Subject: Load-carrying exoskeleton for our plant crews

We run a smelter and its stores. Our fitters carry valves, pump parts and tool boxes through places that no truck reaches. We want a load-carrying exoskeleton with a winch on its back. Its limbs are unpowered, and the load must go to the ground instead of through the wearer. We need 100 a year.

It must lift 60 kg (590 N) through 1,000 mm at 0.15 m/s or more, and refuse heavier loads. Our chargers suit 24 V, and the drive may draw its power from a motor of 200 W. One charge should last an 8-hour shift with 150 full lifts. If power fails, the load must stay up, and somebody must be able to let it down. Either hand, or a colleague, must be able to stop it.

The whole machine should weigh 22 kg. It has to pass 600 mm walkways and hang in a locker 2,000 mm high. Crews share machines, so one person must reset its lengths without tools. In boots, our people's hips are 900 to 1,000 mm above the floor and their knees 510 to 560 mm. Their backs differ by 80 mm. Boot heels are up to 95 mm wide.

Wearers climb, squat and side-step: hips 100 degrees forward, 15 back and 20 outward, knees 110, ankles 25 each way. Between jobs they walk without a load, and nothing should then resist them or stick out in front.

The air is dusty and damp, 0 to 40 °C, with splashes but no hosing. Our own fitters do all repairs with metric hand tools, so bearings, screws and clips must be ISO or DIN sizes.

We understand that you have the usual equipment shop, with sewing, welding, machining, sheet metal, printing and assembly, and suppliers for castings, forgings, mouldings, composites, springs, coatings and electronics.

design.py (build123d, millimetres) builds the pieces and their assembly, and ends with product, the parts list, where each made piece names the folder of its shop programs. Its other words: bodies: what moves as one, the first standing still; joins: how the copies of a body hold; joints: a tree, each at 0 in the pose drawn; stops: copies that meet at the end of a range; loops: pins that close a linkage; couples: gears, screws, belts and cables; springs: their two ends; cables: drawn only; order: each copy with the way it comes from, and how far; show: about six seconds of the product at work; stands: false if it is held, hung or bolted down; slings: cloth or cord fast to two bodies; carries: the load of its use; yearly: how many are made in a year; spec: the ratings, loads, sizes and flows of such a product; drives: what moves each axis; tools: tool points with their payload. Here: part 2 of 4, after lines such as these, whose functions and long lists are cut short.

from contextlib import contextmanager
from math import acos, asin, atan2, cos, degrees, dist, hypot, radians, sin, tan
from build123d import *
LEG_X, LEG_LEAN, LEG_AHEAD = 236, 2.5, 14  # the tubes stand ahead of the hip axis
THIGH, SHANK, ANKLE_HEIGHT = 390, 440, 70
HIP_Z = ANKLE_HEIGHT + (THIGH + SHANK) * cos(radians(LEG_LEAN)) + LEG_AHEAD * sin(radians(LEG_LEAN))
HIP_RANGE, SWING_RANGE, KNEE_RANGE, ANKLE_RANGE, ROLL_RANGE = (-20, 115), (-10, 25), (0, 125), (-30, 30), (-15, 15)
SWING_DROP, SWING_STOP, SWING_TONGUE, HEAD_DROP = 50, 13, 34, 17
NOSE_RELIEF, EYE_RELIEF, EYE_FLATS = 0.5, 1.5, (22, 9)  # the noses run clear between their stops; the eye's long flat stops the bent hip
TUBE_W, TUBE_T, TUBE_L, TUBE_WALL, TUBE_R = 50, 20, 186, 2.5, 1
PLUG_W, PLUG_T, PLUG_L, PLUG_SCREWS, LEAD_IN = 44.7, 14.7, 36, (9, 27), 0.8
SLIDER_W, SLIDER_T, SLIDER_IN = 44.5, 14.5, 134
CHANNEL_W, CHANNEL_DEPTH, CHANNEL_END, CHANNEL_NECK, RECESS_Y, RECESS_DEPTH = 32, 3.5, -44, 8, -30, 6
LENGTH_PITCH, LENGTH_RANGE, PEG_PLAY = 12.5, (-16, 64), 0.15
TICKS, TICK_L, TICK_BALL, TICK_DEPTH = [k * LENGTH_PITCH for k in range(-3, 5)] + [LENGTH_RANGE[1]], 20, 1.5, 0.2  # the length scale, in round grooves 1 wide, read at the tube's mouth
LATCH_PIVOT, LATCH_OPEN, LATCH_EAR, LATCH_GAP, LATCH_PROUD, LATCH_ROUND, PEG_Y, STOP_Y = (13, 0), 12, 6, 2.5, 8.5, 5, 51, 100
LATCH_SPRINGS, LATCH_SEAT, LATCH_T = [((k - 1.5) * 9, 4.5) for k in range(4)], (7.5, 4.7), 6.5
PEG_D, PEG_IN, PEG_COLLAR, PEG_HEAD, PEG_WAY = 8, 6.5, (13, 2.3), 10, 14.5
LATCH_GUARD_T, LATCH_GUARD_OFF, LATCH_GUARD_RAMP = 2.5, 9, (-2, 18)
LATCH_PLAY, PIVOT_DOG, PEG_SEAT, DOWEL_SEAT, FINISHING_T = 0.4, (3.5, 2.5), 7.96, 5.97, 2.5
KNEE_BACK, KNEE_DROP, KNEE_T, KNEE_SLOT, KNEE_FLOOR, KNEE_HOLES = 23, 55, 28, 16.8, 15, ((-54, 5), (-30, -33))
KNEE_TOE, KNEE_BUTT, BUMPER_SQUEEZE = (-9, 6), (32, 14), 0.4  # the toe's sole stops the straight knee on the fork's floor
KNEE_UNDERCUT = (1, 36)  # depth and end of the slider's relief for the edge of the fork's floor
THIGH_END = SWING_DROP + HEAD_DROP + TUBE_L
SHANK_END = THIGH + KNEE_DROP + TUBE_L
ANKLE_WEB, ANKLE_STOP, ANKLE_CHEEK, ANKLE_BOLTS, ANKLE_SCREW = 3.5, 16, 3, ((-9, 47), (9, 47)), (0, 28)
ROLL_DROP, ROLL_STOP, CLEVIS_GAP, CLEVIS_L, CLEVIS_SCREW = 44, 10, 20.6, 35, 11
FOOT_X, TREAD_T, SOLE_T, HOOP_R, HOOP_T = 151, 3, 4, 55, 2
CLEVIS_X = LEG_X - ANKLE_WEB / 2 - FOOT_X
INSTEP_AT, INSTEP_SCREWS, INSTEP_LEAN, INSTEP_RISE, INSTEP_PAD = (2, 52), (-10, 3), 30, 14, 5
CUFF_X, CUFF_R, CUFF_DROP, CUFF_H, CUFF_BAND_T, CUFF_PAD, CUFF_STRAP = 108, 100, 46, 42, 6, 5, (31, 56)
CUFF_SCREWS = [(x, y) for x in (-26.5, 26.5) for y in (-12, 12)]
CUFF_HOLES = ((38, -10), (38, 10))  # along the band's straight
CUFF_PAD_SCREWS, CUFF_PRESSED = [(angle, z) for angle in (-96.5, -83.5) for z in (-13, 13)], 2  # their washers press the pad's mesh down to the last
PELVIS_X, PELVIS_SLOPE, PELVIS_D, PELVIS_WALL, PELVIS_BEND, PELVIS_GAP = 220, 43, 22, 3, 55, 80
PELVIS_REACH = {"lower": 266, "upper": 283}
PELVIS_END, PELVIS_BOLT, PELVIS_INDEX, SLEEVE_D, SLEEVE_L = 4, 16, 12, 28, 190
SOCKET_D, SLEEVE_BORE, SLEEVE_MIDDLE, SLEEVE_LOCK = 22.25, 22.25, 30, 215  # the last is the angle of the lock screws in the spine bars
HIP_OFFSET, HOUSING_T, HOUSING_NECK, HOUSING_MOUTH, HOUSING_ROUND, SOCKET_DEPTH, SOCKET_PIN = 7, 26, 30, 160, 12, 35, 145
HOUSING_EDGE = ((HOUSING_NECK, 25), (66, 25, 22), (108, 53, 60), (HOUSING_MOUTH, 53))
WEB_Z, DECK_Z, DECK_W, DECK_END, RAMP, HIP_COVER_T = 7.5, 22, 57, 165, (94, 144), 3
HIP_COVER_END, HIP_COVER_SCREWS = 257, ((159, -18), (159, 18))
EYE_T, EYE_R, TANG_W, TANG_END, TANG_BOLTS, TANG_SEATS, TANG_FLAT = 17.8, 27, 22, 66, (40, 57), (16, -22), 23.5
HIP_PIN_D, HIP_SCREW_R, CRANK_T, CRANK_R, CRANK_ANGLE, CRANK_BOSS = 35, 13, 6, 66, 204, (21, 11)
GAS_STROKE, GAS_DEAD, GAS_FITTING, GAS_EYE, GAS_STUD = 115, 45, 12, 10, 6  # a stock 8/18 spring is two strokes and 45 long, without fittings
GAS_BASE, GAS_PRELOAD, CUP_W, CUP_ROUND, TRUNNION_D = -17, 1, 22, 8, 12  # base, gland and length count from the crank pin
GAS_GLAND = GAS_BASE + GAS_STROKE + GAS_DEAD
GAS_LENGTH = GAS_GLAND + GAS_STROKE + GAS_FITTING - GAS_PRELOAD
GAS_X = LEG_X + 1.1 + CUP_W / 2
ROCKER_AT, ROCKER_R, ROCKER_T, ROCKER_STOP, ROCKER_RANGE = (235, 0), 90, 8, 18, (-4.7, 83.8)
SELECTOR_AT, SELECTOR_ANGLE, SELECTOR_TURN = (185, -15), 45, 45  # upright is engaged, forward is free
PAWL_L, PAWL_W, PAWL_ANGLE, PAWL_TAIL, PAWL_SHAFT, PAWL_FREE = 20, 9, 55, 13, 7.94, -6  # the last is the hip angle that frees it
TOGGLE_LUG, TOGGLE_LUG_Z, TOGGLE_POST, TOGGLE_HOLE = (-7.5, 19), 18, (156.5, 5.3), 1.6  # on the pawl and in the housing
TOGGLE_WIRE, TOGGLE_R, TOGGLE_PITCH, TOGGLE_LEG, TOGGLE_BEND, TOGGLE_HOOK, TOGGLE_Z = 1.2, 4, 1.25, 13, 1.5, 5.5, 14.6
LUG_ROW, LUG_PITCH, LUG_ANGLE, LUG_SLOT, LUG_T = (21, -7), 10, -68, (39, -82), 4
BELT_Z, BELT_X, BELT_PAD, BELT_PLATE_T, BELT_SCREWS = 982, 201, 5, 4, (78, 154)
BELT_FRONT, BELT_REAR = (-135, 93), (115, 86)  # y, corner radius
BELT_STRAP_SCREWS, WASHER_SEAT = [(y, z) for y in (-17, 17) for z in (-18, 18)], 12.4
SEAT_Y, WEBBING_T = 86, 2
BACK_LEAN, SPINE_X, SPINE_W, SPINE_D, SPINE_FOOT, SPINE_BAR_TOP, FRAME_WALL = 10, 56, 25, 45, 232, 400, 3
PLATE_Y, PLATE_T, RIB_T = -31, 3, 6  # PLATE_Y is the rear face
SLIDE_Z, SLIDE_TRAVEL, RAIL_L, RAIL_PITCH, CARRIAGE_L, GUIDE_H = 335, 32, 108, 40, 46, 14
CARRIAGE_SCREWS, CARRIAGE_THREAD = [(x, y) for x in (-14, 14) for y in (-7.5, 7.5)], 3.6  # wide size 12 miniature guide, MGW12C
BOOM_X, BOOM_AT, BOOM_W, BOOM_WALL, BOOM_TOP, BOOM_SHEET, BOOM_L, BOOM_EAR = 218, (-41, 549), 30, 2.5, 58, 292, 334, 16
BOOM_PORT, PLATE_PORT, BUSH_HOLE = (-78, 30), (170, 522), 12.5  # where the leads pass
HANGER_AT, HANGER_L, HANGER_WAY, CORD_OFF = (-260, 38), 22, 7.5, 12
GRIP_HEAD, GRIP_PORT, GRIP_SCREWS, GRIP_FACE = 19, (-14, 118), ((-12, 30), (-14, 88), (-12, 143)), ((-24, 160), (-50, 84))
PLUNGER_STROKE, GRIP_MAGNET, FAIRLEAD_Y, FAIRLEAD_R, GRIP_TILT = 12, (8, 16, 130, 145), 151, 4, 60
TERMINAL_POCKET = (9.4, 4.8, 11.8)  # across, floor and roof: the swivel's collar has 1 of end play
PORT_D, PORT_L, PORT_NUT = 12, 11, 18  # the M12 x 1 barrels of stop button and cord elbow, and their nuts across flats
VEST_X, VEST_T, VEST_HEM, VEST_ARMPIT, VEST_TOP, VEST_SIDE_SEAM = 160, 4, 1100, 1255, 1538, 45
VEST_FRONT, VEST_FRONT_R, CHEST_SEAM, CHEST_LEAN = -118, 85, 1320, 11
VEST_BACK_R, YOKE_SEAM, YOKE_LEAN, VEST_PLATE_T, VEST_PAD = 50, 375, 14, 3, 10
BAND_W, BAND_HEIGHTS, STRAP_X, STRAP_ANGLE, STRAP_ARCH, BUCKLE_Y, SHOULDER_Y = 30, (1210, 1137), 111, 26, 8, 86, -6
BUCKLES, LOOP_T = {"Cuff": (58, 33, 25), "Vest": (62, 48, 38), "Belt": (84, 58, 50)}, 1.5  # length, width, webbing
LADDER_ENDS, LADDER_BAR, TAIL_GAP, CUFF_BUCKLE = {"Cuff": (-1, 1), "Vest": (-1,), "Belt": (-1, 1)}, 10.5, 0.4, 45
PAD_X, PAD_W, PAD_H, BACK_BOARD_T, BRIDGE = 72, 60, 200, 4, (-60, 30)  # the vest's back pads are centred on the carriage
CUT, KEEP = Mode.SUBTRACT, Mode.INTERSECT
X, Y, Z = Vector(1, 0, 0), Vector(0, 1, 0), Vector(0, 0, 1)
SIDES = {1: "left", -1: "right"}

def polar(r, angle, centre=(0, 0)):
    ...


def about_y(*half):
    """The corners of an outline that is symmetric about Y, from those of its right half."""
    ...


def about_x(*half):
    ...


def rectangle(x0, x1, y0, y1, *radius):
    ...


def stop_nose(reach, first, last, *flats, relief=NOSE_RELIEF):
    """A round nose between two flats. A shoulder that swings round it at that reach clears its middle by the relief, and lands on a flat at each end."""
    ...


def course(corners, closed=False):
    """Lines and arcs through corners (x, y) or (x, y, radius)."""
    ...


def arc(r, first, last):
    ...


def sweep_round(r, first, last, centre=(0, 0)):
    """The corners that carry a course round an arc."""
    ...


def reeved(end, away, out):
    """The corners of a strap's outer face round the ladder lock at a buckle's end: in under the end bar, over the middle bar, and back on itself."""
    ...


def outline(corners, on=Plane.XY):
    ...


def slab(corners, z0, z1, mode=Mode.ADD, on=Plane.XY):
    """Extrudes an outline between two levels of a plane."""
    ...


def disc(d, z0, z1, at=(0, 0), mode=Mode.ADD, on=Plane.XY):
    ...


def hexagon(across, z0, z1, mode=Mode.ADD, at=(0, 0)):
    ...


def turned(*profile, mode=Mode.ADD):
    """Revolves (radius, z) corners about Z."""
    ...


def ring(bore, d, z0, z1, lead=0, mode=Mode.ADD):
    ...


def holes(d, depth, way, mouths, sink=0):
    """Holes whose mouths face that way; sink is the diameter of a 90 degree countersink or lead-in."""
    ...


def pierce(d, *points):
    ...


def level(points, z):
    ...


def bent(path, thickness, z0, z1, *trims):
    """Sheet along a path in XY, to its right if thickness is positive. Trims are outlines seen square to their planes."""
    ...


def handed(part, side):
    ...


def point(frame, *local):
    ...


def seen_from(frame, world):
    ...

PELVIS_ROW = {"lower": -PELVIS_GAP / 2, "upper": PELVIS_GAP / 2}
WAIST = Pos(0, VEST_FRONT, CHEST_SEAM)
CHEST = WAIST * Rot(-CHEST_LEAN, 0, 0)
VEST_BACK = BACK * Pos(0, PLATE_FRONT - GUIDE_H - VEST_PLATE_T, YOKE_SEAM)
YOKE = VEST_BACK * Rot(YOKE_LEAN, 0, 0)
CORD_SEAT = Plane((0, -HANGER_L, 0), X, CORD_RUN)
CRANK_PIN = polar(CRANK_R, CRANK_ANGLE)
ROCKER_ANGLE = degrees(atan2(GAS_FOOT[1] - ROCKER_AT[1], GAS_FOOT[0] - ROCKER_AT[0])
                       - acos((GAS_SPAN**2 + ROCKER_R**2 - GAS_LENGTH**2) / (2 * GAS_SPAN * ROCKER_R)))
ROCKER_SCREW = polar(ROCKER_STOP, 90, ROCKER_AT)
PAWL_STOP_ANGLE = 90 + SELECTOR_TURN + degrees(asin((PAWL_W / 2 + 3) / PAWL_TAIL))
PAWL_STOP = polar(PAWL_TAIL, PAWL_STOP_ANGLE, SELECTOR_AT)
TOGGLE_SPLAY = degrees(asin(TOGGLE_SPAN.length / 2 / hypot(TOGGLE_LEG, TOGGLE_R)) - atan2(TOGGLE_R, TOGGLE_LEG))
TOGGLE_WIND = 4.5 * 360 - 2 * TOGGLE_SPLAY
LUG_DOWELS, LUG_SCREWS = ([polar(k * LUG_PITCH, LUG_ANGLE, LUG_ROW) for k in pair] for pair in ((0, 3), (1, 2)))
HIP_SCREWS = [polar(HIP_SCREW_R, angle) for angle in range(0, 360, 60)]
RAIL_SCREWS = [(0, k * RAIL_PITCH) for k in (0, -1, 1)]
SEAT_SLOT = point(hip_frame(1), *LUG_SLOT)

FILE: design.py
def make_cord_hanger():
    with BuildPart() as hanger:
        slab(about_y((5, 4 - HANGER_L), (5, 5, 4.9)), -5.8, 5.8)
        disc(22, -6, 0, on=CORD_SEAT)
        disc(9.4, 0, 10, on=CORD_SEAT)  # the last coils are bonded to this spigot
        pierce(4.4, (0, 0))
        for s in SIDES:
            disc(4, -6, 0, (s * HANGER_WAY, 0), CUT, CORD_SEAT)  # wire way
    return hanger.part


ROCKER_SEAT = Plane((*((a + b) / 2 for a, b in zip(*GRIP_FACE)), 0), x_dir=Vector(GRIP_FACE[0]) - Vector(GRIP_FACE[1]),
                    z_dir=Z.cross(Vector(GRIP_FACE[0]) - Vector(GRIP_FACE[1]))).location * Pos(-10, 0)


def make_grip_shell(side):
    with BuildPart() as handle:
        slab([(11, 0, 7), (14, 100, 7), (-23, 100, 7), (-24, 0, 7)], -14, 14)
        fillet(handle.edges().filter_by(Plane.XY), 6)
    with BuildPart() as shell:
        slab([(14, 74, 6), (16, 123, 20), (9, 154, 7), (*GRIP_FACE[0], 8), (*GRIP_FACE[1], 6), (-23, 72, 10)], -GRIP_HEAD, GRIP_HEAD)
        fillet(shell.edges().filter_by(Plane.XY), 5)
        add(handle.part)
        slab([(-12, 1), (-12, 30), (-35, 7, 2), (-34, 1, 2)], -7.5, 7.5)  # finger stop
        disc(8, -7.5, 7.5, (-22.5, 46))
        slab([(10, 79, 4), (12, 122, 16), (3, 150, 5), (-22, 155, 5), (-45.5, 86.3, 3), (-22, 77, 7)], 3 - GRIP_HEAD, GRIP_HEAD - 3, CUT)
        slab(rectangle(-19, 7, 17, 85, 4), -10.5, 10.5, CUT)
        for at in GRIP_SCREWS:
            reach = GRIP_HEAD - 1 if at[1] > 70 else 13
            disc(9.5, -reach, reach, at)
        slab([(-21, FAIRLEAD_Y - 6), (6, FAIRLEAD_Y - 6), (3, FAIRLEAD_Y + 1), (-21, FAIRLEAD_Y + 5)], 2.5 - GRIP_HEAD, GRIP_HEAD - 2.5)
        _, magnet, low, high = GRIP_MAGNET
        disc(magnet + 4, -high - 1, 2.5 - low, on=Plane.XZ)
        for d, y0, y1 in ((5.3, -1, 165), TERMINAL_POCKET, (magnet + 0.3, low, high + 0.3)):  # rope, terminal's collar and ring magnet
            disc(d, -y1, -y0, mode=CUT, on=Plane.XZ)
        with Locations((0, FAIRLEAD_Y)):
            Sphere(FAIRLEAD_R + 0.2, mode=CUT)
        with Locations(ROCKER_SEAT):
            Box(30.2, 12.2, 12, mode=CUT)
        wall, rim = side * (GRIP_HEAD - 3), side * (GRIP_HEAD - 7)
        disc(PORT_NUT + 8, wall, rim, GRIP_PORT)  # its pocket keeps the nut from turning
        hexagon(PORT_NUT + 0.4, wall, rim, CUT, GRIP_PORT)
        pierce(PORT_D + 0.3, GRIP_PORT)
        split(bisect_by=Plane.XY, keep=Keep.TOP if side > 0 else Keep.BOTTOM)
        if side > 0:
            pierce(3.2, *GRIP_SCREWS)
            holes(6.2, GRIP_HEAD - 7, Z, level(GRIP_SCREWS, GRIP_HEAD))
        else:
            holes(2.3, 11, Z, level(GRIP_SCREWS, 0))
    return shell.part


def make_fairlead():
    """A ball in the grip's top, which follows the rope as the grip tilts"""
    with BuildPart() as ball:
        Sphere(FAIRLEAD_R)
        pierce(3, (0, 0))
    return ball.part


# ---------------------------------------------------------------- Pelvis and hips
def make_pelvic_tube(row):
    """Its origin is the corner of its centre line: one leg runs down to the hip along -X, the other inward along -Z.
    With the rated load on one leg the upper tube bears 170 MPa at the collar, half of its yield strength."""
    down, inward = PELVIS_REACH[row] - HOUSING_MOUTH + SOCKET_DEPTH, PELVIS_X - PELVIS_END
    with BuildPart() as tube:
        with BuildSketch(Plane.YZ.offset(-PELVIS_BEND)) as section:
            Circle(PELVIS_D / 2)
            Circle(PELVIS_D / 2 - PELVIS_WALL, mode=CUT)
        revolve(axis=Axis((-PELVIS_BEND, 0, -PELVIS_BEND), Y), revolution_arc=90)
        extrude(section.sketch, down - PELVIS_BEND, dir=-X)
        ring(PELVIS_D - 2 * PELVIS_WALL, PELVIS_D, -inward, -PELVIS_BEND)
        holes(5.2, PELVIS_D, X, [(PELVIS_D / 2, 0, PELVIS_BOLT - PELVIS_X)])
        holes(DOWEL_SEAT, PELVIS_D, Z, [(SOCKET_PIN - PELVIS_REACH[row], 0, PELVIS_D / 2)])
    return tube.part


def make_hip_housing(side):
    t, w = HOUSING_T / 2, DECK_W / 2
    with BuildPart() as housing:
        slab(about_x(*HOUSING_EDGE), -t, t)
        fillet(housing.edges().filter_by(Plane.XY).filter_by(Axis.Y, reverse=True), HOUSING_ROUND)
        slab(about_x((HOUSING_MOUTH, w), (HIP_COVER_END, w, 6)), WEB_Z, t)
        slab([(RAMP[0], t), (DECK_END, t), (DECK_END, DECK_Z), (RAMP[1], DECK_Z), (RAMP[1], DECK_Z + HIP_COVER_T)], -w, w, on=Plane.XZ)
        slab(rectangle(RAMP[1] + 2, DECK_END + 10, -14, 14, 6.5), t, DECK_Z, CUT)  # room for the toggle spring
        holes(TOGGLE_HOLE, 5, Z, [(*TOGGLE_POST, t)])
        slab(about_x((86, 20, 7), (104, 25, 12), (147, 25, 7)), -t, t - 3, CUT)  # lightening pocket
        slab(about_x((20, TANG_W / 2 + 0.05), (TANG_END + 2, TANG_W / 2 + 0.05, 6.5)), -t, EYE_T / 2, CUT)
        holes(SOCKET_D, SOCKET_DEPTH + 1, X, [(HOUSING_MOUTH, y, 0) for y in PELVIS_ROW.values()])
        pierce(DOWEL_SEAT, PAWL_STOP, *((SOCKET_PIN, y) for y in PELVIS_ROW.values()))
        for s in SIDES:
            slab(rectangle(HOUSING_NECK, TANG_END, s * TANG_FLAT, s * 30), -t, t, CUT)  # spot face
        holes(5.2, 80, Y, [(x, 40, 0) for x in TANG_BOLTS])
        holes(10, 20, -Y, [(x, TANG_SEATS[0], 0) for x in TANG_BOLTS])
        holes(12.5, 20, Y, [(x, TANG_SEATS[1], 0) for x in TANG_BOLTS])
        holes(10, t, Z, [(*ROCKER_AT, t)], 10.8)
        holes(8, t, Z, [(*SELECTOR_AT, t)], 8.8)
        pierce(4, ROCKER_SCREW)
        holes(4, 11, Z, level(HIP_COVER_SCREWS, DECK_Z))
        holes(5, 13, -Z, [(x, 0, -t) for x in BELT_SCREWS])
    return handed(housing.part, side)


def make_hip_cover():
    with BuildPart() as cover:
        slab(about_x((RAMP[1] + 0.2, DECK_W / 2), (HIP_COVER_END, DECK_W / 2, 6)), -HIP_COVER_T / 2, HIP_COVER_T / 2)
        pierce(4.5, ROCKER_SCREW, *HIP_COVER_SCREWS)
        pierce(10, ROCKER_AT)
        pierce(8.3, SELECTOR_AT)
    return cover.part


def make_hip_eye():
    down = 270 + LEG_LEAN - PELVIS_SLOPE
    neck, tang = HOUSING_NECK - 0.1, TANG_W / 2
    with BuildPart() as eye:
        slab([*stop_nose(EYE_R, down - HIP_RANGE[1], down - HIP_RANGE[0], *EYE_FLATS, relief=EYE_RELIEF),
              (neck - 8, -HIP_OFFSET - 19, 12), (neck - 3, -HIP_OFFSET - tang, 5),
              (TANG_END, -HIP_OFFSET - tang, 6), (TANG_END, tang - HIP_OFFSET, 6),
              (neck - 3.5, tang - HIP_OFFSET, 4.5), (19, 24, 18)], -EYE_T / 2, EYE_T / 2)
        for s in SIDES:
            holes(HIP_PIN_D + 4, EYE_T, Z * s, [(0, 0, s * EYE_T / 2)], HIP_PIN_D + 4.8)  # H7 seat of the bushes
        holes(5.2, TANG_W, Y, [(x, tang - HIP_OFFSET, 0) for x in TANG_BOLTS])
    return eye.part


def make_hip_pin():
    r, length = HIP_PIN_D / 2 - 0.03, LEG_X - CRANK_T - PELVIS_X + EYE_T / 2 + 1.1
    with BuildPart() as pin:
        turned((3, -length - 2.4), (22, -length - 2.4), (22, -length), (r, -length), (r, -0.5), (r - 0.5, 0),
               (5.98, 0), (5.98, 5), (5.5, 5.5), (3, 5.5))
        pierce(4, *HIP_SCREWS)
    return pin.part


def make_hip_knuckle(side):
    """Crank and side-swing fork in one."""
    front, rear, gap = -LEG_AHEAD - TUBE_W / 2, -LEG_AHEAD + TUBE_W / 2, SWING_TONGUE / 2 + 0.2
    nose = [(z, y - SWING_DROP, *r) for z, y, *r in stop_nose(SWING_STOP, SWING_RANGE[0] - 90, SWING_RANGE[1] - 90, 16)]
    with BuildPart() as knuckle:
        slab([(front, -70), (rear, -70), (rear, -EYE_R, 1), (front, -EYE_R, 16)], -12, 12)
        disc(44, -CRANK_T, 0)
        slab([(0, 0), polar(22, CRANK_ANGLE - 50), (*polar(22.8, CRANK_ANGLE - 35), 10),
              *(polar(CRANK_BOSS[0] / 2, CRANK_ANGLE + a, CRANK_PIN) for a in (-85, 78)),
              (front, -33, 3.5), (front, -45), (rear, -45), (rear, -33, 3.5), (33, -44, 6), (43, -32, 6), polar(22, 28)], -CRANK_T, 0)
        disc(CRANK_BOSS[0], -CRANK_BOSS[1], 0, CRANK_PIN)
        slab(rectangle(-LEG_AHEAD - gap, -LEG_AHEAD + gap, -80, -35.5, 4.5), -12, 12, CUT)
        slab([*nose, (nose[-1][0], -80), (nose[0][0], -80)], -rear, -front, CUT, Plane.ZY)
        holes(10, TUBE_W, X, [(rear, -SWING_DROP, 0)])
        pierce(12, (0, 0))
        holes(4.5, CRANK_T, Z, level(HIP_SCREWS, 0), 9)
        holes(TRUNNION_D + 2, CRANK_BOSS[1], Z, [CRANK_PIN], TRUNNION_D + 2.8)  # H7 seat of the bush
        pierce(5, *LUG_SCREWS)
        pierce(DOWEL_SEAT, *LUG_DOWELS)
    return handed(knuckle.part, side)


TRUNNION_END = LEG_X - GAS_X - CRANK_BOSS[1] - 0.2


def make_spring_cup():
    """Holds the gas spring's tube behind the crank pin, which leaves room for the stroke of the hip's whole bend."""
    half, tail = CUP_W / 2, GAS_BASE - GAS_STUD
    with BuildPart() as cup:
        slab(about_x((tail, half - 5), (tail + 4, half), (half, half)), -half, half)
        slab(about_y((half, -half), (half, half, CUP_ROUND)), tail, half, KEEP, Plane.YZ)
        disc(TRUNNION_D - PIN_PLAY, TRUNNION_END, -half)
        holes(18.1, half - GAS_BASE, X, [(half, 0, 0)])
        holes(6, GAS_STUD, -X, [(tail, 0, 0)])
        holes(5, 11.5, -Z, [(0, 0, TRUNNION_END)])
    return cup.part


def make_rocker():
    tip = polar(ROCKER_R, ROCKER_ANGLE)
    tooth = polar(PAWL_L, PAWL_ANGLE, (SELECTOR_AT[0] - ROCKER_AT[0], SELECTOR_AT[1] - ROCKER_AT[1]))
    with BuildPart() as rocker:
        slab([(14, -14, 14), (35, 24, 40), (9, 67, 90), polar(9, 61, tip), tip, polar(9, 241, tip), (-11, 55, 50), (-2, 33, 7),
              (-26, 20, 20), (*polar(15.5, PAWL_ANGLE - 90, tooth), 4.2), (*polar(6.4, PAWL_ANGLE + 90, tooth), 1.5), (-43, -13, 12), (-22, -23, 20)],
             -ROCKER_T / 2, ROCKER_T / 2)  # the tooth that the pawl hooks
        disc(18, -ROCKER_T / 2, ROCKER_T / 2, tip)
        with BuildSketch():
            SlotArc(arc(ROCKER_STOP, 90.9 + ROCKER_RANGE[0], 89.3 + ROCKER_RANGE[1])[0], 6.6)  # its ends are the stops
        extrude(amount=ROCKER_T, both=True, mode=CUT)
        holes(12, ROCKER_T, Z, [(0, 0, ROCKER_T / 2)], 12.8)
        pierce(6, tip)
    return rocker.part


def make_stop_sleeve():
    """Spaces the hip cover, and stops the rocker"""
    with BuildPart() as sleeve:
        ring(4.1, 6, 0, DECK_Z - HOUSING_T / 2)
    return sleeve.part


SELECTOR_Z, SELECTOR_T, PAWL_Z = DECK_Z + HIP_COVER_T + 0.4, 4, DECK_Z - 8


def make_pawl(side, stock=0):
    """Hook and selector shaft in one. The load draws the hook in; a dowel between its arm and tail stops it both ways"""
    face, w, (x, y) = polar(PAWL_L, PAWL_ANGLE), PAWL_W / 2, TOGGLE_LUG
    throat, beak = polar((face[0] - w) / sin(radians(PAWL_ANGLE)), PAWL_ANGLE + 90, face), polar(1.5, PAWL_ANGLE - 90, face)
    tail = PAWL_STOP_ANGLE + degrees(asin(6 / PAWL_TAIL))
    stop_corner, far_corner = (polar(r, tail + 90, polar(PAWL_TAIL, tail)) for r in (-3, w))
    crook, heel = (-w, stop_corner[1] - (w + stop_corner[0]) * tan(radians(tail))), (w, -w * tan(radians(270 - tail) / 2))
    with BuildPart() as pawl:
        slab([(*heel, w), (*throat, 2.1), (*beak, 1), (*polar(7, PAWL_ANGLE, beak), 4), (3, 31, 7), (-w, 22, 9),
              (*crook, 5.5), (*stop_corner, 1), (*far_corner, 3)], PAWL_Z, DECK_Z)
        slab([(0, y - 5), (-w, y - 5), (-w, y - 2.5, 1.9), (x - 2.5, y - 2.5, 2.5), (x - 2.5, y + 2.5, 2.5), (0, y + 7.5)], PAWL_Z, TOGGLE_LUG_Z)
        pierce(TOGGLE_HOLE, TOGGLE_LUG)
        disc(PAWL_SHAFT + 2 * stock, WEB_Z + 0.5, SELECTOR_Z + SELECTOR_T)
        for s in SIDES:
            slab(rectangle(-5, 5, s * 3, s * 5), SELECTOR_Z, SELECTOR_Z + SELECTOR_T, CUT, Plane.XY.rotated((0, 0, SELECTOR_ANGLE)))
        holes(4, 10, Z, [(0, 0, SELECTOR_Z + SELECTOR_T)])
    return handed(pawl.part, side)


def toggle_leg(end):
    """From the coil to the tip of a hook: end -1 is the lower leg, in the housing, and 1 the upper, in the pawl."""
    z = TOGGLE_PITCH * TOGGLE_WIND / 360 * (end > 0)
    angle = 90 - end * TOGGLE_SPLAY
    way = Vector(polar(1, angle))
    return Plane((*polar(TOGGLE_R, angle - end * 90), z), way, way.cross(Z)).location


def make_toggle_spring(side):
    """Throws the pawl to either stop from a dead centre at 33 degrees, with 3 N at the lever's tip."""
    r = TOGGLE_WIRE / 2 + 0.02
    with BuildPart() as leg:
        with BuildSketch(Plane.YZ):
            Circle(TOGGLE_WIRE / 2)
        sweep(path=Wire(course([(0, 0), (TOGGLE_LEG, 0, TOGGLE_BEND), (TOGGLE_LEG, -TOGGLE_HOOK)])))
    with BuildPart() as spring:
        ring(2 * (TOGGLE_R - r), 2 * (TOGGLE_R + r), -r, toggle_leg(1).position.Z + r)
        with Locations(*(toggle_leg(end) for end in SIDES)):
            add(leg.part)
    return handed(spring.part, side)


def make_selector_lever():
    with BuildPart() as lever:
        slab(about_x((-7.5, 8, 7.3), (47, 4, 3)), -SELECTOR_T / 2, SELECTOR_T / 2)
        with BuildSketch():
            Circle(4.05)
            Rectangle(10, 6.1, mode=KEEP)
        extrude(amount=SELECTOR_T, both=True, mode=CUT)
    return lever.part


def make_seat_lug():
    with BuildPart() as lug:
        slab([(13.5, -7, 6), (22, 3, 6), (58, -40, 36), (54, -120, 14), (24, -120, 14), (24, -40, 10)], -LUG_T / 2, LUG_T / 2)
        pierce(5.5, *LUG_SCREWS)
        pierce(6.05, *LUG_DOWELS)  # the dowels take the strap's moment
        with BuildSketch(), Locations(LUG_SLOT):
            SlotOverall(52, 5, rotation=90 - LEG_LEAN)
        extrude(amount=LUG_T, both=True, mode=CUT)
    return lug.part


def make_belt_plate():
    """Carries the belt, and closes the hip housing's inner side."""
    t, middle = BELT_PLATE_T / 2, BELT_Z - HIP_Z
    housing = Rot(0, 0, PELVIS_SLOPE) * Pos(0, -HIP_OFFSET)
    with BuildPart() as plate:
        slab(about_y((25, 0), (25, middle + 80, 12)), -t, t)
        disc(72, -t, t)
        slab(about_x((20, 14), (70, 14, 20), (100, 28, 20), (HOUSING_MOUTH, 28, 4)), -t, t, on=Plane(housing))
        pierce(28, (0, middle))
        pierce(14, (0, middle + 35), (0, middle - 35))
        pierce(8, (0, 0))
        pierce(4, *((y, middle + z) for y, z in BELT_STRAP_SCREWS))
        pierce(5.5, *(point(housing, x, 0) for x in BELT_SCREWS))
        slab(rectangle(-15, 15, middle + 64, middle + 69, 2.4), -t, t, CUT)
    return plate.part


# ---------------------------------------------------------------- Legs
def tube_plug(top):
    with BuildPart() as tongue:
        slab(about_y((PLUG_W / 2, top - PLUG_L), (PLUG_W / 2, top)), -PLUG_T / 2, PLUG_T / 2)
        chamfer(tongue.edges().group_by(Axis.Y)[0], LEAD_IN)
    add(tongue.part)
    pierce(5, *((0, top - y) for y in PLUG_SCREWS))
    for s in SIDES:
        slab(rectangle(s * 7, s * 17.5, top - 31, top - 7, 5), -PLUG_T, PLUG_T, CUT)


def make_thigh_head():
    with BuildPart() as head:
        slab(about_y((TUBE_T / 2, -SWING_STOP), (TUBE_T / 2, TUBE_T / 2, TUBE_T / 2)), -SWING_TONGUE / 2, SWING_TONGUE / 2, on=Plane.ZY)
        slab(rectangle(-TUBE_W / 2, TUBE_W / 2, -HEAD_DROP, -SWING_STOP), -TUBE_T / 2, TUBE_T / 2)
        tube_plug(-HEAD_DROP)
        for s in SIDES:
            holes(12, SWING_TONGUE, X * s, [(s * SWING_TONGUE / 2, 0, 0)], 12.8)  # H7 seat of the bushes
    return head.part

def make_leg_tube():
    inner = -TUBE_T / 2
    with BuildPart() as tube:
        with BuildSketch(Plane.XZ):
            RectangleRounded(TUBE_W, TUBE_T, TUBE_R)
            Rectangle(TUBE_W - 2 * TUBE_WALL, TUBE_T - 2 * TUBE_WALL, mode=CUT)
        extrude(amount=-TUBE_L)
        holes(5.5, TUBE_WALL, -Z, [(0, TUBE_L - y, inner) for y in PLUG_SCREWS])
        holes(3.4, TUBE_WALL, -Z, [(0, STOP_Y, inner)])
        holes(PEG_WAY, TUBE_WALL, -Z, [(0, PEG_Y - 0.35, inner)])  # its upper edge backs the collar of an overloaded peg
        holes(PIVOT_DOG[0] + 0.1, TUBE_W, X, [(TUBE_W / 2, *LATCH_PIVOT)])
    return tube.part


def slider_index():
    """The channel for the stop key, the row of holes for the peg, and the scale."""
    inner, floor = -SLIDER_T / 2, CHANNEL_DEPTH - SLIDER_T / 2
    slab(rectangle(-CHANNEL_W / 2, CHANNEL_W / 2, CHANNEL_END, SLIDER_IN - CHANNEL_NECK, 4.5), inner, floor, CUT)
    slab(rectangle(-5.3, 5.3, 0, SLIDER_IN), inner, floor, CUT)
    pierce(PEG_D + 2 * PEG_PLAY, *((0, PEG_Y - PEG_PLAY + k * LENGTH_PITCH) for k in range(-1, 5)))
    pierce(PEG_D + 2 * PEG_PLAY, (0, PEG_Y + LENGTH_RANGE[1]))  # lies under the peg when the slider hangs on its stop
    holes(20, RECESS_DEPTH, -Z, [(0, RECESS_Y, floor)])
    slab(rectangle(-14, 14, -4, 20, 6.5), inner, floor + 8, CUT)
    r, end = TICK_BALL / 2, (TICK_L + TICK_BALL) / 2
    for y in TICKS:
        tick = Plane((0, y, r - TICK_DEPTH - inner), X, Z)
        revolve(outline(about_y((end, 0), (end, r, r)), tick), Axis(tick.origin, X), mode=CUT)


def make_thigh_slider(side):
    w, t, knee, (toe, heel) = SLIDER_W / 2, SLIDER_T / 2, THIGH_END - THIGH, KNEE_TOE
    slant = radians(KNEE_RANGE[1] - 90)
    land = [(x, knee + (KNEE_FLOOR - (x - KNEE_BACK) * cos(slant)) / sin(slant), r)
            for x, r in ((KNEE_BACK + 13, 13), (w - KNEE_UNDERCUT[0], 6.5))]  # the fork's floor lies flat on it when the knee is fully bent
    with BuildPart() as slider:
        slab([(w, SLIDER_IN, 3), (-w, SLIDER_IN, 3), (-w, knee + KNEE_BUTT[0]), (toe, knee + KNEE_BUTT[1], 7),
              (toe, knee - KNEE_FLOOR, 2), (heel, knee - KNEE_FLOOR), (KNEE_BACK + 13, knee - 13, 12), *land, (w, knee + KNEE_UNDERCUT[1])], -t, t)
        slider_index()
        slab(rectangle(-16, 16, knee + 36, -72, 6.5), -t, t - 3, CUT)
        for s in SIDES:
            holes(14, SLIDER_T, Z * s, [(KNEE_BACK, knee, s * t)], 14.8)  # H7 seat of the bushes
    return handed(slider.part, side)


def make_knee_fork():
    w, t = TUBE_W / 2, KNEE_T / 2
    with BuildPart() as fork:
        slab([(-w, -KNEE_DROP), (42, -KNEE_DROP, 2), (42, -50, 2), (27, -44, 7), (31, -24, 7), (45, -20, 2), (45, -12, 4), (35, 13, 12),
              (-48, 48, 8), (-63, 4, 70), (-46, -38, 12), (-w, -42, 6.5)], -t, t)
        slab([(2, 13, 4.5), (-42, 31, 4.5), (-39, -28, 4.5)], -t, t, CUT)
        slab(rectangle(-48, 60, -KNEE_SLOT / 2, KNEE_SLOT / 2, 8.3), -60, KNEE_FLOOR, CUT, Plane.XZ)
        tube_plug(-KNEE_DROP)
        holes(12, KNEE_T, Z, [(KNEE_BACK, 0, t)], 12.8)
        pierce(4, *KNEE_HOLES)
    return fork.part


def make_knee_bumper():
    """70 Shore A. It only hushes the last half degree before the slider's toe lands on the fork."""
    with BuildPart() as bumper:
        slab(rectangle(-45.4, KNEE_TOE[0] - 3.5, -KNEE_FLOOR, KNEE_BUTT[0]), -6, 6)
        high, low = Vector(-SLIDER_W / 2, KNEE_BUTT[0]), Vector(KNEE_TOE[0], KNEE_BUTT[1])
        split(bisect_by=Plane(high, z_dir=(high - low).cross(Z)).offset(BUMPER_SQUEEZE), keep=Keep.BOTTOM)
    return bumper.part


def make_shank_slider():
    w, t, ankle = SLIDER_W / 2, SLIDER_T / 2, SHANK_END - THIGH - SHANK
    with BuildPart() as slider:
        slab(about_y((13.5, ankle - 14, 13), (w, -55), (w, SLIDER_IN, 3)), -t, t)
        slider_index()
        for s in SIDES:
            slab([(s * x, y, 4.5) for x, y in ((1.5, ankle + 58), (13, ankle + 58), (w - 4, -56), (1.5, -56))], -t, t - 3, CUT)
        slab(rectangle(-w, w, ankle - 20, ankle + ANKLE_STOP), -t, t - ANKLE_WEB, CUT)
        pierce(4.5, *((x, ankle + y) for x, y in ANKLE_BOLTS))
        pierce(4, (0, ankle + ANKLE_SCREW[1]))
        pierce(5, (0, RECESS_Y))
        pierce(10, (0, ankle))
    return slider.part


def make_latch_lever():
    (y, z), ear, face = LATCH_PIVOT, TUBE_W / 2 + LATCH_EAR, -TUBE_T / 2
    under, tongue, top = face - LATCH_GAP, face - LATCH_T, face - LATCH_PROUD
    with BuildPart() as lever:
        slab([(top, -4), (under, -4), (under, y - 9), (z + 9, y - 9, 9), (z + 9, y + 9, 9), (under, y + 9), (under, 32), (face, 32),
              (face, PEG_Y + 7), (under, PEG_Y + 7), (under, 64), (tongue, 64), (tongue, y + 9), (top, y + 9)], -ear, ear, on=Plane.ZY)
        slab(rectangle(-ear, ear, 29, 36), top, tongue)  # thumb ridge
        slab(rectangle(-TUBE_W / 2 - LATCH_PLAY, TUBE_W / 2 + LATCH_PLAY, -10, 30), under, 20, CUT)
        slab(about_y((19, -4, 2), (19, y - 9, 2.9), (ear, y - 9), (ear, y + 9), (16, y + 9, 2.9), (16, 29, 2.9), (19, 29), (19, 64, 12)), -20, 20, KEEP)
        slab(about_y((ear, top, LATCH_ROUND), (ear, 20)), -70, 10, KEEP, Plane.XZ)
        holes(PEG_SEAT, LATCH_T, -Z, [(0, PEG_Y, tongue)], PEG_HEAD)
        holes(*LATCH_SEAT, Z, level(LATCH_SPRINGS, under))
        holes(5, 2 * ear, X, [(ear, y, z)])
    return lever.part


def make_latch_peg(riveted=True):
    """Its collar lies on the lever, and its spigot is riveted flush. The load acts outside the pivot and draws the latch shut"""
    r, (collar, high), tip = PEG_D / 2, PEG_COLLAR, (TUBE_T - SLIDER_T) / 2 + CHANNEL_DEPTH + PEG_IN
    head = [(0, -LATCH_T), (PEG_HEAD / 2, -LATCH_T), (r, PEG_HEAD / 2 - r - LATCH_T)]
    spigot = [(0, -LATCH_T - 0.3), (r - 0.3, -LATCH_T - 0.3), (r, -LATCH_T)]
    with BuildPart() as peg:
        turned(*(head if riveted else spigot), (r, 0), (collar / 2, 0), (collar / 2, high), (r, high), (r, tip - 1.2), (r - 0.5, tip), (0, tip))
    return peg.part


def make_latch_guard():
    """Moves with the cuff, and keeps its strap off the tail of the thigh's latch. X is up and Y inward"""
    (x, y), (low, high), top = CUFF_SCREWS[0], LATCH_GUARD_RAMP, CUFF_STRAP[1] - 2
    path = course([(-CUFF_H / 2, 0), (low, 0, 3 * LATCH_GUARD_T), (high, LATCH_GUARD_OFF, 2 * LATCH_GUARD_T), (top, LATCH_GUARD_OFF)])
    front = about_y((6 - x, -CUFF_H / 2, 3), (6 - x, low + 4, 3), (20, high - 4, 3), (20, top, 8))
    with BuildPart() as guard:
        bent(path, -LATCH_GUARD_T, x - 7, 7 - x, outline(front, Plane.ZX))
        holes(4.5, LATCH_GUARD_T, -Y, [(y, 0, s * x) for s in SIDES])
    return guard.part


# Four to a latch: 58 N shut. The peg comes out with 16 N at the lip, or 48 N at the tail
LATCH_SPRING = {"wire": 0.8, "outer": 7, "active_coils": 3, "free_length": 10.1, "fitted_length": LATCH_GAP + LATCH_SEAT[1]}


def make_latch_spring():
    with BuildPart() as spring:
        ring(LATCH_SPRING["outer"] - 2 * LATCH_SPRING["wire"], LATCH_SPRING["outer"], 0, LATCH_SPRING["fitted_length"])
    return spring.part


def make_stop_key():
    """Hangs inside the tube; the neck of the slider's channel meets its head at full length."""
    head = SLIDER_IN - CHANNEL_NECK - LENGTH_RANGE[1]
    with BuildPart() as key:
        slab(about_y((11.5, head - 6, 1), (11.5, head), (5, head), (5, STOP_Y + 7, 3)), 0, 3)
        pierce(3, (0, STOP_Y))
    return key.part


def make_finishing_washer():
    with BuildPart() as washer:
        turned((1.7, 0), (8, 0), (8, FINISHING_T - 1), (7, FINISHING_T), (3.4, FINISHING_T), (1.7, FINISHING_T - 1.7))
    return washer.part


def make_ankle_cheek():
    with BuildPart() as cheek:
        slab(about_y((13.5, -14, 13), (17, 55, 3)), 0, ANKLE_CHEEK)
        pierce(4.5, *ANKLE_BOLTS, ANKLE_SCREW)
        pierce(10, (0, 0))
    return cheek.part


def make_ankle_connector():
    up, t, w = 90 + LEG_LEAN, (SLIDER_T - ANKLE_WEB) / 2 - 0.2, CLEVIS_GAP / 2 - 0.2
    heel = [(z, y - ROLL_DROP, *r) for z, y, *r in stop_nose(ROLL_STOP, ROLL_RANGE[0] - 90, ROLL_RANGE[1] - 90, 6.6)]
    boss = heel[-1][0]
    with BuildPart() as connector:
        slab([*stop_nose(ANKLE_STOP, up + ANKLE_RANGE[0], up + ANKLE_RANGE[1], 8), (-15, -16, 10), (-w, -30, 10), (-w, -60),
              (w, -60), (w, -30, 10), (15, -16, 10)], -boss, boss)
        slab([*heel, (boss, -33), (t, -33), (t, 30), (-t, 30), (-t, -33), (-boss, -33)], -20, 20, KEEP, Plane.ZY)
        holes(12, 2 * t, Z, [(0, 0, t)], 12.8)  # H7 seats of the bushes
        holes(10, 2 * w, X, [(w, -ROLL_DROP, 0)], 10.8)
    return connector.part


SOLE_TOP = TREAD_T + SOLE_T
CLEVIS_PIN = ANKLE_HEIGHT - ROLL_DROP - SOLE_TOP


def make_foot_clevis():
    with BuildPart() as clevis:
        slab(about_y((10, 0), (10, CLEVIS_PIN + 9, 9)), -CLEVIS_L / 2, CLEVIS_L / 2, on=Plane.XZ)
        slab(rectangle(-11, 11, -CLEVIS_GAP / 2, CLEVIS_GAP / 2), CLEVIS_PIN - ROLL_STOP, 40, CUT)
        holes(8, CLEVIS_L, -Y, [(0, -CLEVIS_L / 2, CLEVIS_PIN)], 8.8)
        holes(5, 13, -Z, about_x((0, CLEVIS_SCREW)))
    return clevis.part


SOLE = [(-HOOP_R - 6, -22, 3), (CLEVIS_X + 15, -22, 8), (CLEVIS_X + 15, 42, 4), (HOOP_R - 4, 42, 6), (HOOP_R - 16, 16, 10), (-HOOP_R - 6, 16, 3)]


def make_sole_plate(side):
    with BuildPart() as sole:
        slab([(side * x, *rest) for x, *rest in SOLE], 0, SOLE_T)
        pierce(5.5, *about_x((side * CLEVIS_X, CLEVIS_SCREW)))
    return sole.part


def make_tread():
    with BuildPart() as tread:
        slab(SOLE, -TREAD_T / 2, TREAD_T / 2)
        pierce(11, *about_x((CLEVIS_X, CLEVIS_SCREW)))  # room for the screw heads
    return tread.part


def make_heel_hoop():
    side = [(-19, SOLE_TOP), (13, SOLE_TOP), (28, 48), (58, 84), (110, 88), (110, 122), (52, 120), (40, 96), (-16, 58)]
    notches = about_y((80, 0), (80, 130), (39, 130), (30, 110), (21, 130))
    with BuildPart() as hoop:
        bent(course(about_y((HOOP_R, -25), (HOOP_R, 40 + HOOP_R, HOOP_R))), HOOP_T, 0, 130, outline(side, Plane.YZ), outline(notches, Plane.XZ))
        holes(4.5, 140, X, [(70, *polar(y, 180 - INSTEP_LEAN, INSTEP_AT)) for y in INSTEP_SCREWS])
    return hoop.part


def make_instep_strap():
    r = HOOP_R + HOOP_T
    with BuildPart() as strap:
        bent(course([(r, -19 - INSTEP_RISE), (r, 0)]) + arc(r, 0, 82), WEBBING_T, -12.5, 12.5)
        holes(4.5, 20, X, [(70, y - INSTEP_RISE, 0) for y in INSTEP_SCREWS])
    return strap.part


def pad(r, thickness, half_angle, z0, z1, corner=0):
    """A curved pad or length of webbing, centred on -Y."""
    with BuildPart() as piece:
        bent(arc(r, -90 - half_angle, -90 + half_angle), thickness, z0, z1)
        if corner:
            fillet([e for e in piece.edges() if abs(e.length - abs(thickness)) < 0.01], corner)
    return piece.part


def make_instep_pad():
    return pad(HOOP_R + HOOP_T, -INSTEP_PAD, 66, -25, 25, 10)


def make_cuff_bracket():
    t = SLIDER_T / 2
    with BuildPart() as bracket:
        slab(rectangle(-31, 31, -CUFF_H / 2, CUFF_H / 2, 3), 0.2 - t, t + 3)  # short of the slider's face, so that it clamps
        slab(rectangle(-SLIDER_W / 2 - 0.1, SLIDER_W / 2 + 0.1, -CUFF_H, CUFF_H), -t, t, CUT)
        for y in (-10, 10):
            slab(rectangle(-11, 11, y - 3.5, y + 3.5, 3.4), 0, t + 3, CUT)
        pierce(4, *CUFF_SCREWS)
    return bracket.part


def cuff_pad_holes(d):
    for angle, z in CUFF_PAD_SCREWS:
        holes(d, 20, polar(1, angle), [(*polar(CUFF_R + 10, angle), z)])


def make_cuff_band():
    tab, first, last = LEG_X - SLIDER_T / 2 - CUFF_X - CUFF_BAND_T, -105, -55
    leave = polar(CUFF_R, last)
    path = [polar(CUFF_R, first), (*polar(CUFF_R / cos(radians(last - first) / 2), (first + last) / 2), CUFF_R),
            (tab, leave[1] + (tab - leave[0]) * tan(radians(last + 90)), 1.5 * CUFF_BAND_T), (tab, 35)]
    with BuildPart() as band:
        bent(course(path), CUFF_BAND_T, -CUFF_H / 2, CUFF_H / 2)
        holes(4.5, CUFF_BAND_T, -X, [(tab, y, z) for y, z in CUFF_SCREWS])
        holes(6, CUFF_BAND_T, polar(-1, last), [(*polar(along, last + 90, leave), z) for along, z in CUFF_HOLES])
        cuff_pad_holes(4)
    return band.part


def make_cuff_front_pad():
    with BuildPart() as piece:
        add(pad(CUFF_R, -CUFF_PAD, 61, -24, 67, 8))
        cuff_pad_holes(4.5)
        for angle, z in CUFF_PAD_SCREWS:
            holes(WASHER_SEAT, CUFF_PAD, polar(-1, angle), [(*polar(CUFF_R - CUFF_PRESSED - CUFF_PAD, angle), z)])
    return piece.part


def make_cuff_rear_pad():
    return pad(CUFF_R, -CUFF_PAD, 56, 17, 67, 3)


def make_cuff_strap():
    """Both ends are reeved through the buckle, which lies toward +Y."""
    r, end, leave = CUFF_R + WEBBING_T, BUCKLES["Cuff"][0] / 2, 54
    knee, tail_knee = ((*polar(size / cos(radians(90 - leave) / 2), 45 + leave / 2), size - r + 6) for size in (r, r + TAIL_GAP))
    half = [*reversed(sweep_round(r + TAIL_GAP, leave, 15)), tail_knee, *reversed(reeved((end, r), X, Y)), knee, sweep_round(r, leave, -90)[0]]
    with BuildPart() as strap:
        bent(course(about_y(*half)), WEBBING_T, *CUFF_STRAP)
    return strap.part


def make_strap_keeper():
    return pad(CUFF_R + WEBBING_T, WEBBING_T, 17, CUFF_STRAP[0] + 1, CUFF_STRAP[1] - 1)


def make_keeper_frame():
    with BuildPart() as frame:
        add(pad(CUFF_R + WEBBING_T, WEBBING_T, 21, CUFF_STRAP[0] - 8, CUFF_STRAP[1] + 8, 4))
        add(pad(CUFF_R, 3 * WEBBING_T, 17.3, CUFF_STRAP[0] + 0.5, CUFF_STRAP[1] - 0.5), mode=CUT)
    return frame.part


CLIP_PLAY, PIN_PLAY, PIN_CENTRE = 0.15, 0.03, 5
CLIPS = {8: (6, 12, 0.7), 10: (8, 16, 1), 12: (9, 18.5, 1.1)}  # DIN 6799 by pin: groove, outside, thickness
PINS = {"Boom pin": (10, BOOM_W), "Swing pin": (10, TUBE_W), "Knee pin": (12, KNEE_T),
        "Short pin": (10, SLIDER_T + ANKLE_CHEEK), "Roll pin": (8, CLEVIS_L)}  # diameter, grip


def make_pin(name, stock=0):
    d, grip = PINS[name]
    groove, _, clip = CLIPS[d]
    r, seat = (d - PIN_PLAY) / 2 + stock, -grip - CLIP_PLAY
    land = seat - clip - 0.05
    with BuildPart() as pin:
        turned((0, 2 - PIN_CENTRE / 2), (PIN_CENTRE / 2, 2), (d / 2 + 1.5, 2), (d / 2 + 2, 1.5), (d / 2 + 2, 0), (r, 0), (r, seat), (groove / 2, seat),
               (groove / 2, land), (r, land), (r, land - 1.5), (r - 0.5, land - 2), (0, land - 2))
    return pin.part


# ---------------------------------------------------------------- Belt, seat and vest
def make_belt_pad():
    with BuildPart() as piece:
        bent(course([(42, BELT_FRONT[0]), (BELT_X, *BELT_FRONT), (BELT_X, *BELT_REAR), (50, BELT_REAR[0])]), -BELT_PAD, -50, 50)
        fillet([e for e in piece.edges().filter_by(Axis.Y) if e.center().X < 51], 12)
        holes(WASHER_SEAT, BELT_PAD, X, [(BELT_X, y, z) for y, z in BELT_STRAP_SCREWS])  # the screw heads lie deep in these
    return piece.part


def make_belt_webbing():
    """Both ends are reeved through the buckle, with tails of 135"""
    x, y, r = BELT_X + WEBBING_T, BELT_FRONT[0] - WEBBING_T, BELT_FRONT[1] + WEBBING_T
    tail = reeved((BUCKLES["Belt"][0] / 2, y), X, -Y) + sweep_round(r + TAIL_GAP, -90, -48, (x - r, y + r))
    with BuildPart() as webbing:
        bent(course(about_y(*tail[::-1], (x, y, r), (x, *(size + WEBBING_T for size in BELT_REAR)))), -WEBBING_T, -25, 25)
        holes(4.5, 2 * LEG_X, X, [(LEG_X, y, z) for y, z in BELT_STRAP_SCREWS])
    return webbing.part


def make_seat_strap():
    x, y, rear = LEG_X + LUG_T + 4 + WEBBING_T, SEAT_SLOT.Y + 2.5 - WEBBING_T, SEAT_Y + WEBBING_T
    tail = [*reeved((BUCKLES["Belt"][0] / 2, rear), X, Y), (125, rear + TAIL_GAP)]
    with BuildPart() as strap:
        bent(course([(LEG_X - 4, SEAT_Y - 6.2), (LEG_X - 4, y, 4), (x, y, 6), (x, rear, 28), *tail]), -WEBBING_T, -22.5, 22.5)
    return strap.part


def make_seat_pad():
    with BuildPart() as piece:
        slab(rectangle(-135, 135, -52, 76, 16), 0, CUFF_PAD)
    return piece.part


def front_path(end):
    return course([(-VEST_X, end), (-VEST_X, 0, VEST_FRONT_R), (VEST_X, 0, VEST_FRONT_R), (VEST_X, end)])


def back_path(end, radius=VEST_BACK_R):
    return course(about_y((VEST_X, -end), (VEST_X, 0, radius)))


def profile_in(frame, *corners):
    """Corners given as (y, z) of the whole product, in a panel's own frame."""
    return [(*tuple(seen_from(frame, (0, *c[:2])))[1:], *c[2:]) for c in corners]


def make_vest_front():
    mitre = tan(radians(CHEST_LEAN / 2))
    side = [(-10, 10 * mitre), (36, -36 * mitre), *profile_in(WAIST, (-66, VEST_ARMPIT, 40), (VEST_SIDE_SEAM, VEST_ARMPIT, 14),
                                                              (VEST_SIDE_SEAM, VEST_HEM, 14), (VEST_FRONT - 10, VEST_HEM))]
    with BuildPart() as panel:
        bent(front_path(200), -VEST_T, -250, 20, outline(side, Plane.YZ))
    return panel.part


def make_vest_chest():
    mitre = tan(radians(CHEST_LEAN / 2))
    side = [(-10, -10 * mitre), (60, 60 * mitre), *profile_in(CHEST, (0, VEST_TOP), (-100, VEST_TOP))]
    front = about_y((145, -10), (135, 240), (88, 240), (84, 38, 48))
    with BuildPart() as panel:
        bent(front_path(100), -VEST_T, -20, 250, outline(side, Plane.YZ), outline(front, Plane.XZ))
    return panel.part


def make_vest_back():
    mitre = tan(radians(YOKE_LEAN / 2))
    side = [(10, 10 * mitre), (-20, -20 * mitre), *profile_in(VEST_BACK, (76, VEST_ARMPIT, 24), (VEST_SIDE_SEAM, VEST_ARMPIT),
                                                              (VEST_SIDE_SEAM, VEST_HEM + 12), (190, VEST_HEM + 12))]
    with BuildPart() as panel:
        bent(back_path(150), -VEST_T, -340, 20, outline(side, Plane.YZ))
        holes(6.4, VEST_T, Y, [(x, 0, SLIDE_Z - YOKE_SEAM + z) for x, z in CARRIAGE_SCREWS])
    return panel.part


def make_vest_yoke():
    mitre = tan(radians(YOKE_LEAN / 2))
    side = [(10, -10 * mitre), (-40, 40 * mitre), *profile_in(YOKE, (0, VEST_TOP), (80, VEST_TOP))]
    rear = about_y((151.5, -10), (132, 170), (62, 170), (48, 118, 30))
    with BuildPart() as panel:
        bent(back_path(80), -VEST_T, -20, 180, outline(side, Plane.YZ), outline(rear, Plane.XZ))
    return panel.part


def make_front_band():
    """Both ends are reeved through the side buckles."""
    x, r = VEST_X + WEBBING_T, VEST_FRONT_R + WEBBING_T
    tail = [*reeved((x, BUCKLE_Y - BUCKLES["Vest"][0] / 2 - VEST_FRONT), -Y, X), (x + TAIL_GAP, r + 5)]
    with BuildPart() as band:
        bent(course(about_y(*tail[::-1], (x, -WEBBING_T, r))), WEBBING_T, -BAND_W / 2, BAND_W / 2)
    return band.part


def make_back_band():
    with BuildPart() as band:
        bent(back_path(48, 20), WEBBING_T, -BAND_W / 2, BAND_W / 2)
    return band.part


def make_chest_band():
    return pad(VEST_FRONT_R, WEBBING_T, 9.5, 82, 220)


def make_chest_loop():
    return pad(VEST_FRONT_R, WEBBING_T, 9.5, 2, 27)


def make_chest_pad():
    return pad(VEST_FRONT_R - VEST_T, -VEST_PAD, 14, 70, 215, 6)


def lining_path(inside, radius):
    """Up the vest's back and on along its yoke, so far inside them. X is up from the carriage and Y forward."""
    seam = (YOKE_SEAM - SLIDE_Z - (VEST_T + inside) * tan(radians(YOKE_LEAN / 2)), inside)
    return course([(-PAD_H, inside), (*seam, radius), polar(PAD_H, YOKE_LEAN, seam)])


def make_back_board():
    """Spreads the carriage's push over both pads: 260 N upright with the rated load, and 660 N in a stoop"""
    edge, inner, end = PAD_X + PAD_W / 2, PAD_X - PAD_W / 2, PAD_H / 2
    front = about_y((inner, BRIDGE[0], 15), (inner, -end, 15), (edge, -end, 15), (edge, end, 15), (inner, end, 15), (inner, BRIDGE[1], 6))
    with BuildPart() as board:
        bent(lining_path(0, 2.5 * BACK_BOARD_T), -BACK_BOARD_T, -VEST_X, VEST_X, outline(front, Plane.ZX))
        holes(3.4, BACK_BOARD_T, -Y, [(y, 0, x) for x, y in CARRIAGE_SCREWS])
    return board.part


def make_back_pad():
    with BuildPart() as piece:
        front = outline(rectangle(-PAD_W / 2, PAD_W / 2, -PAD_H / 2, PAD_H / 2, 15), Plane.ZX)
        bent(lining_path(BACK_BOARD_T, 3 * VEST_PAD), -VEST_PAD, -PAD_W, PAD_W, front)
    return piece.part


def make_spine_pad():
    """Covers the board between the back pads; the screw heads lie deep in its holes"""
    with BuildPart() as piece:
        slab(about_y(*((PAD_X - PAD_W / 2 - 1, y, 6) for y in BRIDGE)), 0, VEST_PAD - 2)
        pierce(7, *CARRIAGE_SCREWS)
    return piece.part


def make_front_shoulder_strap():
    with BuildPart() as strap:
        bent(course([(-78, 0), (-60, 0, 10), (-46, STRAP_ARCH, 10), (-32, STRAP_ARCH)]), -WEBBING_T, -19, 19)
    return strap.part


def make_rear_shoulder_strap():
    """Comes up the yoke and through the buckle; its tail hangs down again"""
    top, lean = STRAP_ARCH + WEBBING_T, radians(BACK_LEAN + YOKE_LEAN)

    def on_yoke(z, off, *radius):
        return YOKE.position.Y - (VEST_TOP + z - YOKE.position.Z) * tan(lean) + (WEBBING_T + off) / cos(lean), z, *radius

    path = [on_yoke(-70, 0), on_yoke(top, 0, 12), *reeved((SHOULDER_Y + BUCKLES["Vest"][0] / 2, top), X, Y),
            on_yoke(top + TAIL_GAP, TAIL_GAP, 12 + TAIL_GAP), on_yoke(-55, TAIL_GAP)]
    with BuildPart() as strap:
        bent(course(path), -WEBBING_T, -19, 19)
    return strap.part


def make_vest_loop():
    """Webbing folded round a buckle's bar and sewn to itself."""
    w = BUCKLES["Vest"][2] / 2
    with BuildPart() as loop:
        bent(course([(18, 0.4), (11, 0.4, 4), (5, 4.2, 4), (-2, 4.2, 1.5), (-2, 0, 1.5), (18, 0)]), LOOP_T, -w, w)
    return loop.part


def make_vest_plate():
    with BuildPart() as plate:
        with BuildSketch():
            SlotOverall(64, 30)
        extrude(amount=VEST_PLATE_T)
        pierce(3.4, *CARRIAGE_SCREWS)
    return plate.part


# ---------------------------------------------------------------- Bought parts
SCREW_NORMS = {"Cap": "ISO4762", "Button": "ISO7380", "Countersunk": "ISO10642"}
SCREW_HEADS = {"Cap": {2: (3.8, 2), 4: (7, 4), 5: (8.5, 5)}, "Button": {3: (5.7, 1.65), 4: (7.6, 2.2), 5: (9.5, 2.75), 6: (10.5, 3.3)}}
PITCH = {3: 0.5, 4: 0.7, 5: 0.8, 6: 1}
WASHERS = {4: (4.3, 9, 0.8), 5: (5.3, 10, 1), 6: (6.4, 12, 1.6)}
BUSH_OVERSIZE = 0.05  # as sold, for H7 seats


def make_screw(kind, d, length):
    r = d / 2
    with BuildPart() as screw:
        if kind == "Countersunk":
            high, head = 0, [(r, -0.62 * d), (1.12 * d, 0)]
        else:
            wide, high = SCREW_HEADS[kind][d]
            crowns = {"Cap": [(wide / 2, 0.9 * high), (0.45 * wide, high)],
                      "Button": [(wide / 2, 0.15 * high), (0.4 * wide, 0.6 * high, d / 2), (0.22 * wide, high)]}
            head = [(r, 0), (wide / 2, 0), *crowns[kind]]
        turned((0, -length), (0.38 * d, -length), (r, 0.12 * d - length), *head, (0, high))
        hexagon((0.8 if kind == "Cap" else 0.6) * d, high - 0.4 * d, high, CUT)
    return screw.part


def make_round(*profile):
    with BuildPart() as piece:
        turned(*profile)
    return piece.part


def make_ring(bore, d, z0, z1, lead=0):
    with BuildPart() as piece:
        ring(bore, d, z0, z1, lead)
    return piece.part


def make_flanged_bush(bore, d, length, flange, oversize=BUSH_OVERSIZE):
    r, outer = bore / 2 + 0.015, (d + oversize) / 2
    return make_round((r, -length), (outer - 0.3, -length), (outer, 0.5 - length), (outer, 0), (flange / 2, 0), (flange / 2, 1), (r, 1))


def make_washer(d):
    bore, outside, t = WASHERS[d]
    return make_ring(bore, outside, 0, t)


def make_bush(bore, length):
    return make_ring(bore + 0.03, bore + 2 + BUSH_OVERSIZE, 0, length, 0.3)


def make_pivot_screw():
    d, length = PIVOT_DOG
    with BuildPart() as screw:
        disc(d, -length, 0)
        disc(5, 0, 8 - length)
        hexagon(2.5, 6 - length, 8 - length, CUT)
    return screw.part


def make_grommet():
    return make_round((10, 2), (14, 2, 1), (14, 0), (12, 0), (12, -FRAME_WALL), (12.6, -FRAME_WALL), (11.4, -FRAME_WALL - 3), (10, -FRAME_WALL - 3))


def make_lock_nut(d, across, flats, high):
    with BuildPart() as nut:
        hexagon(across, 0, flats)
        turned((0, flats), (across / 2 - 0.25, flats), (0.4 * across, high), (0, high))
        pierce(d, (0, 0))
    return nut.part


def make_nut(d, across, high):
    with BuildPart() as nut:
        hexagon(across, 0, high)
        pierce(d, (0, 0))
    return nut.part


def make_clip(pin):
    groove, outside, t = CLIPS[pin]
    with BuildPart() as clip:
        ring(groove, outside, 0, t)
        slab(about_x((0, 0.42 * groove), (-0.35 * groove, 0.42 * groove), (-outside, 0.45 * outside)), 0, t, CUT)
    return clip.part


def make_shoulder_screw():
    with BuildPart() as screw:
        turned((0, -11), (2.4, -11), (3, -10.4), (3, 0), (3.99, 0), (3.99, GAS_EYE), (6.5, GAS_EYE), (6.5, GAS_EYE + 5.5), (0, GAS_EYE + 5.5))
        hexagon(4, GAS_EYE + 2.5, GAS_EYE + 5.5, CUT)
    return screw.part


def make_tapping_screw(d, length, head, high):
    return make_round((0, -length), (0.1 * d, -length), (d / 2, 0.8 * d - length), (d / 2, 0), (head / 2, 0), (head / 2, 0.6 * high), (head / 3, high), (0, high))


def make_cable_bush():
    r = BUSH_HOLE / 2
    return make_round((3.5, 3), (r + 1.5, 3, 1.5), (r + 1.5, 0), (r, 0), (r, -PLATE_T), (r + 0.5, -PLATE_T), (r - 0.5, -PLATE_T - 1.5), (3.5, -PLATE_T - 1.5))


GAS_FLOOR = GAS_BASE + 12
GAS_PISTON = GAS_FLOOR + GAS_STROKE - GAS_PRELOAD


def make_gas_tube():
    with BuildPart() as tube:
        revolve(outline([(GAS_BASE, 0), (GAS_BASE, 9, 2), (GAS_GLAND, 9, 2), (GAS_GLAND, 0)]), Axis.X)
        disc(6, GAS_BASE - GAS_STUD, GAS_BASE, on=Plane.YZ)
        with Locations(Plane.YZ.offset(GAS_GLAND - 20)):
            Torus(10, 1.8, mode=CUT)  # the crimp that holds the seal and guide
        disc(15.6, GAS_FLOOR, GAS_FLOOR + GAS_STROKE + 6, mode=CUT, on=Plane.YZ)
        disc(8.06, GAS_PISTON, GAS_GLAND, mode=CUT, on=Plane.YZ)
    return tube.part


def make_gas_rod():
    with BuildPart() as rod:
        disc(15.5, GAS_PISTON, GAS_PISTON + 6, on=Plane.YZ)
        disc(8, GAS_PISTON, GAS_LENGTH, on=Plane.YZ)
        disc(9.4, GAS_LENGTH - GAS_FITTING, GAS_LENGTH, on=Plane.YZ)
        disc(17, 0.2 - GAS_EYE / 2, GAS_EYE / 2 - 0.2, (GAS_LENGTH, 0))
        pierce(8.1, (GAS_LENGTH, 0))
    return rod.part


def make_plunger_body():
    with BuildPart() as body:
        disc(12, -19, 0)
        hexagon(14, 0, 3)
        pierce(4.1, (0, 0))
        holes(8.02, 5 + PLUNGER_STROKE, -Z, [(0, 0, -19)])
    return body.part


def make_plunger_pin():
    return make_round((0, -31), (3.4, -31), (3.98, -30.4), (3.98, -14), (2, -14), (2, 3), (6, 3), (6, 7), (9, 9, 1), (9, 14, 2), (0, 14))


def make_guide_rail():
    with BuildPart() as rail:
        slab(about_y((12, 0), (12, 5), (11, 6), (12, 7), (12, 8.5)), -RAIL_L / 2, RAIL_L / 2, on=Plane.XZ)
        with Locations(*level(RAIL_SCREWS, 8.5)):
            CounterBoreHole(2.25, 4, 4.5)
    return rail.part
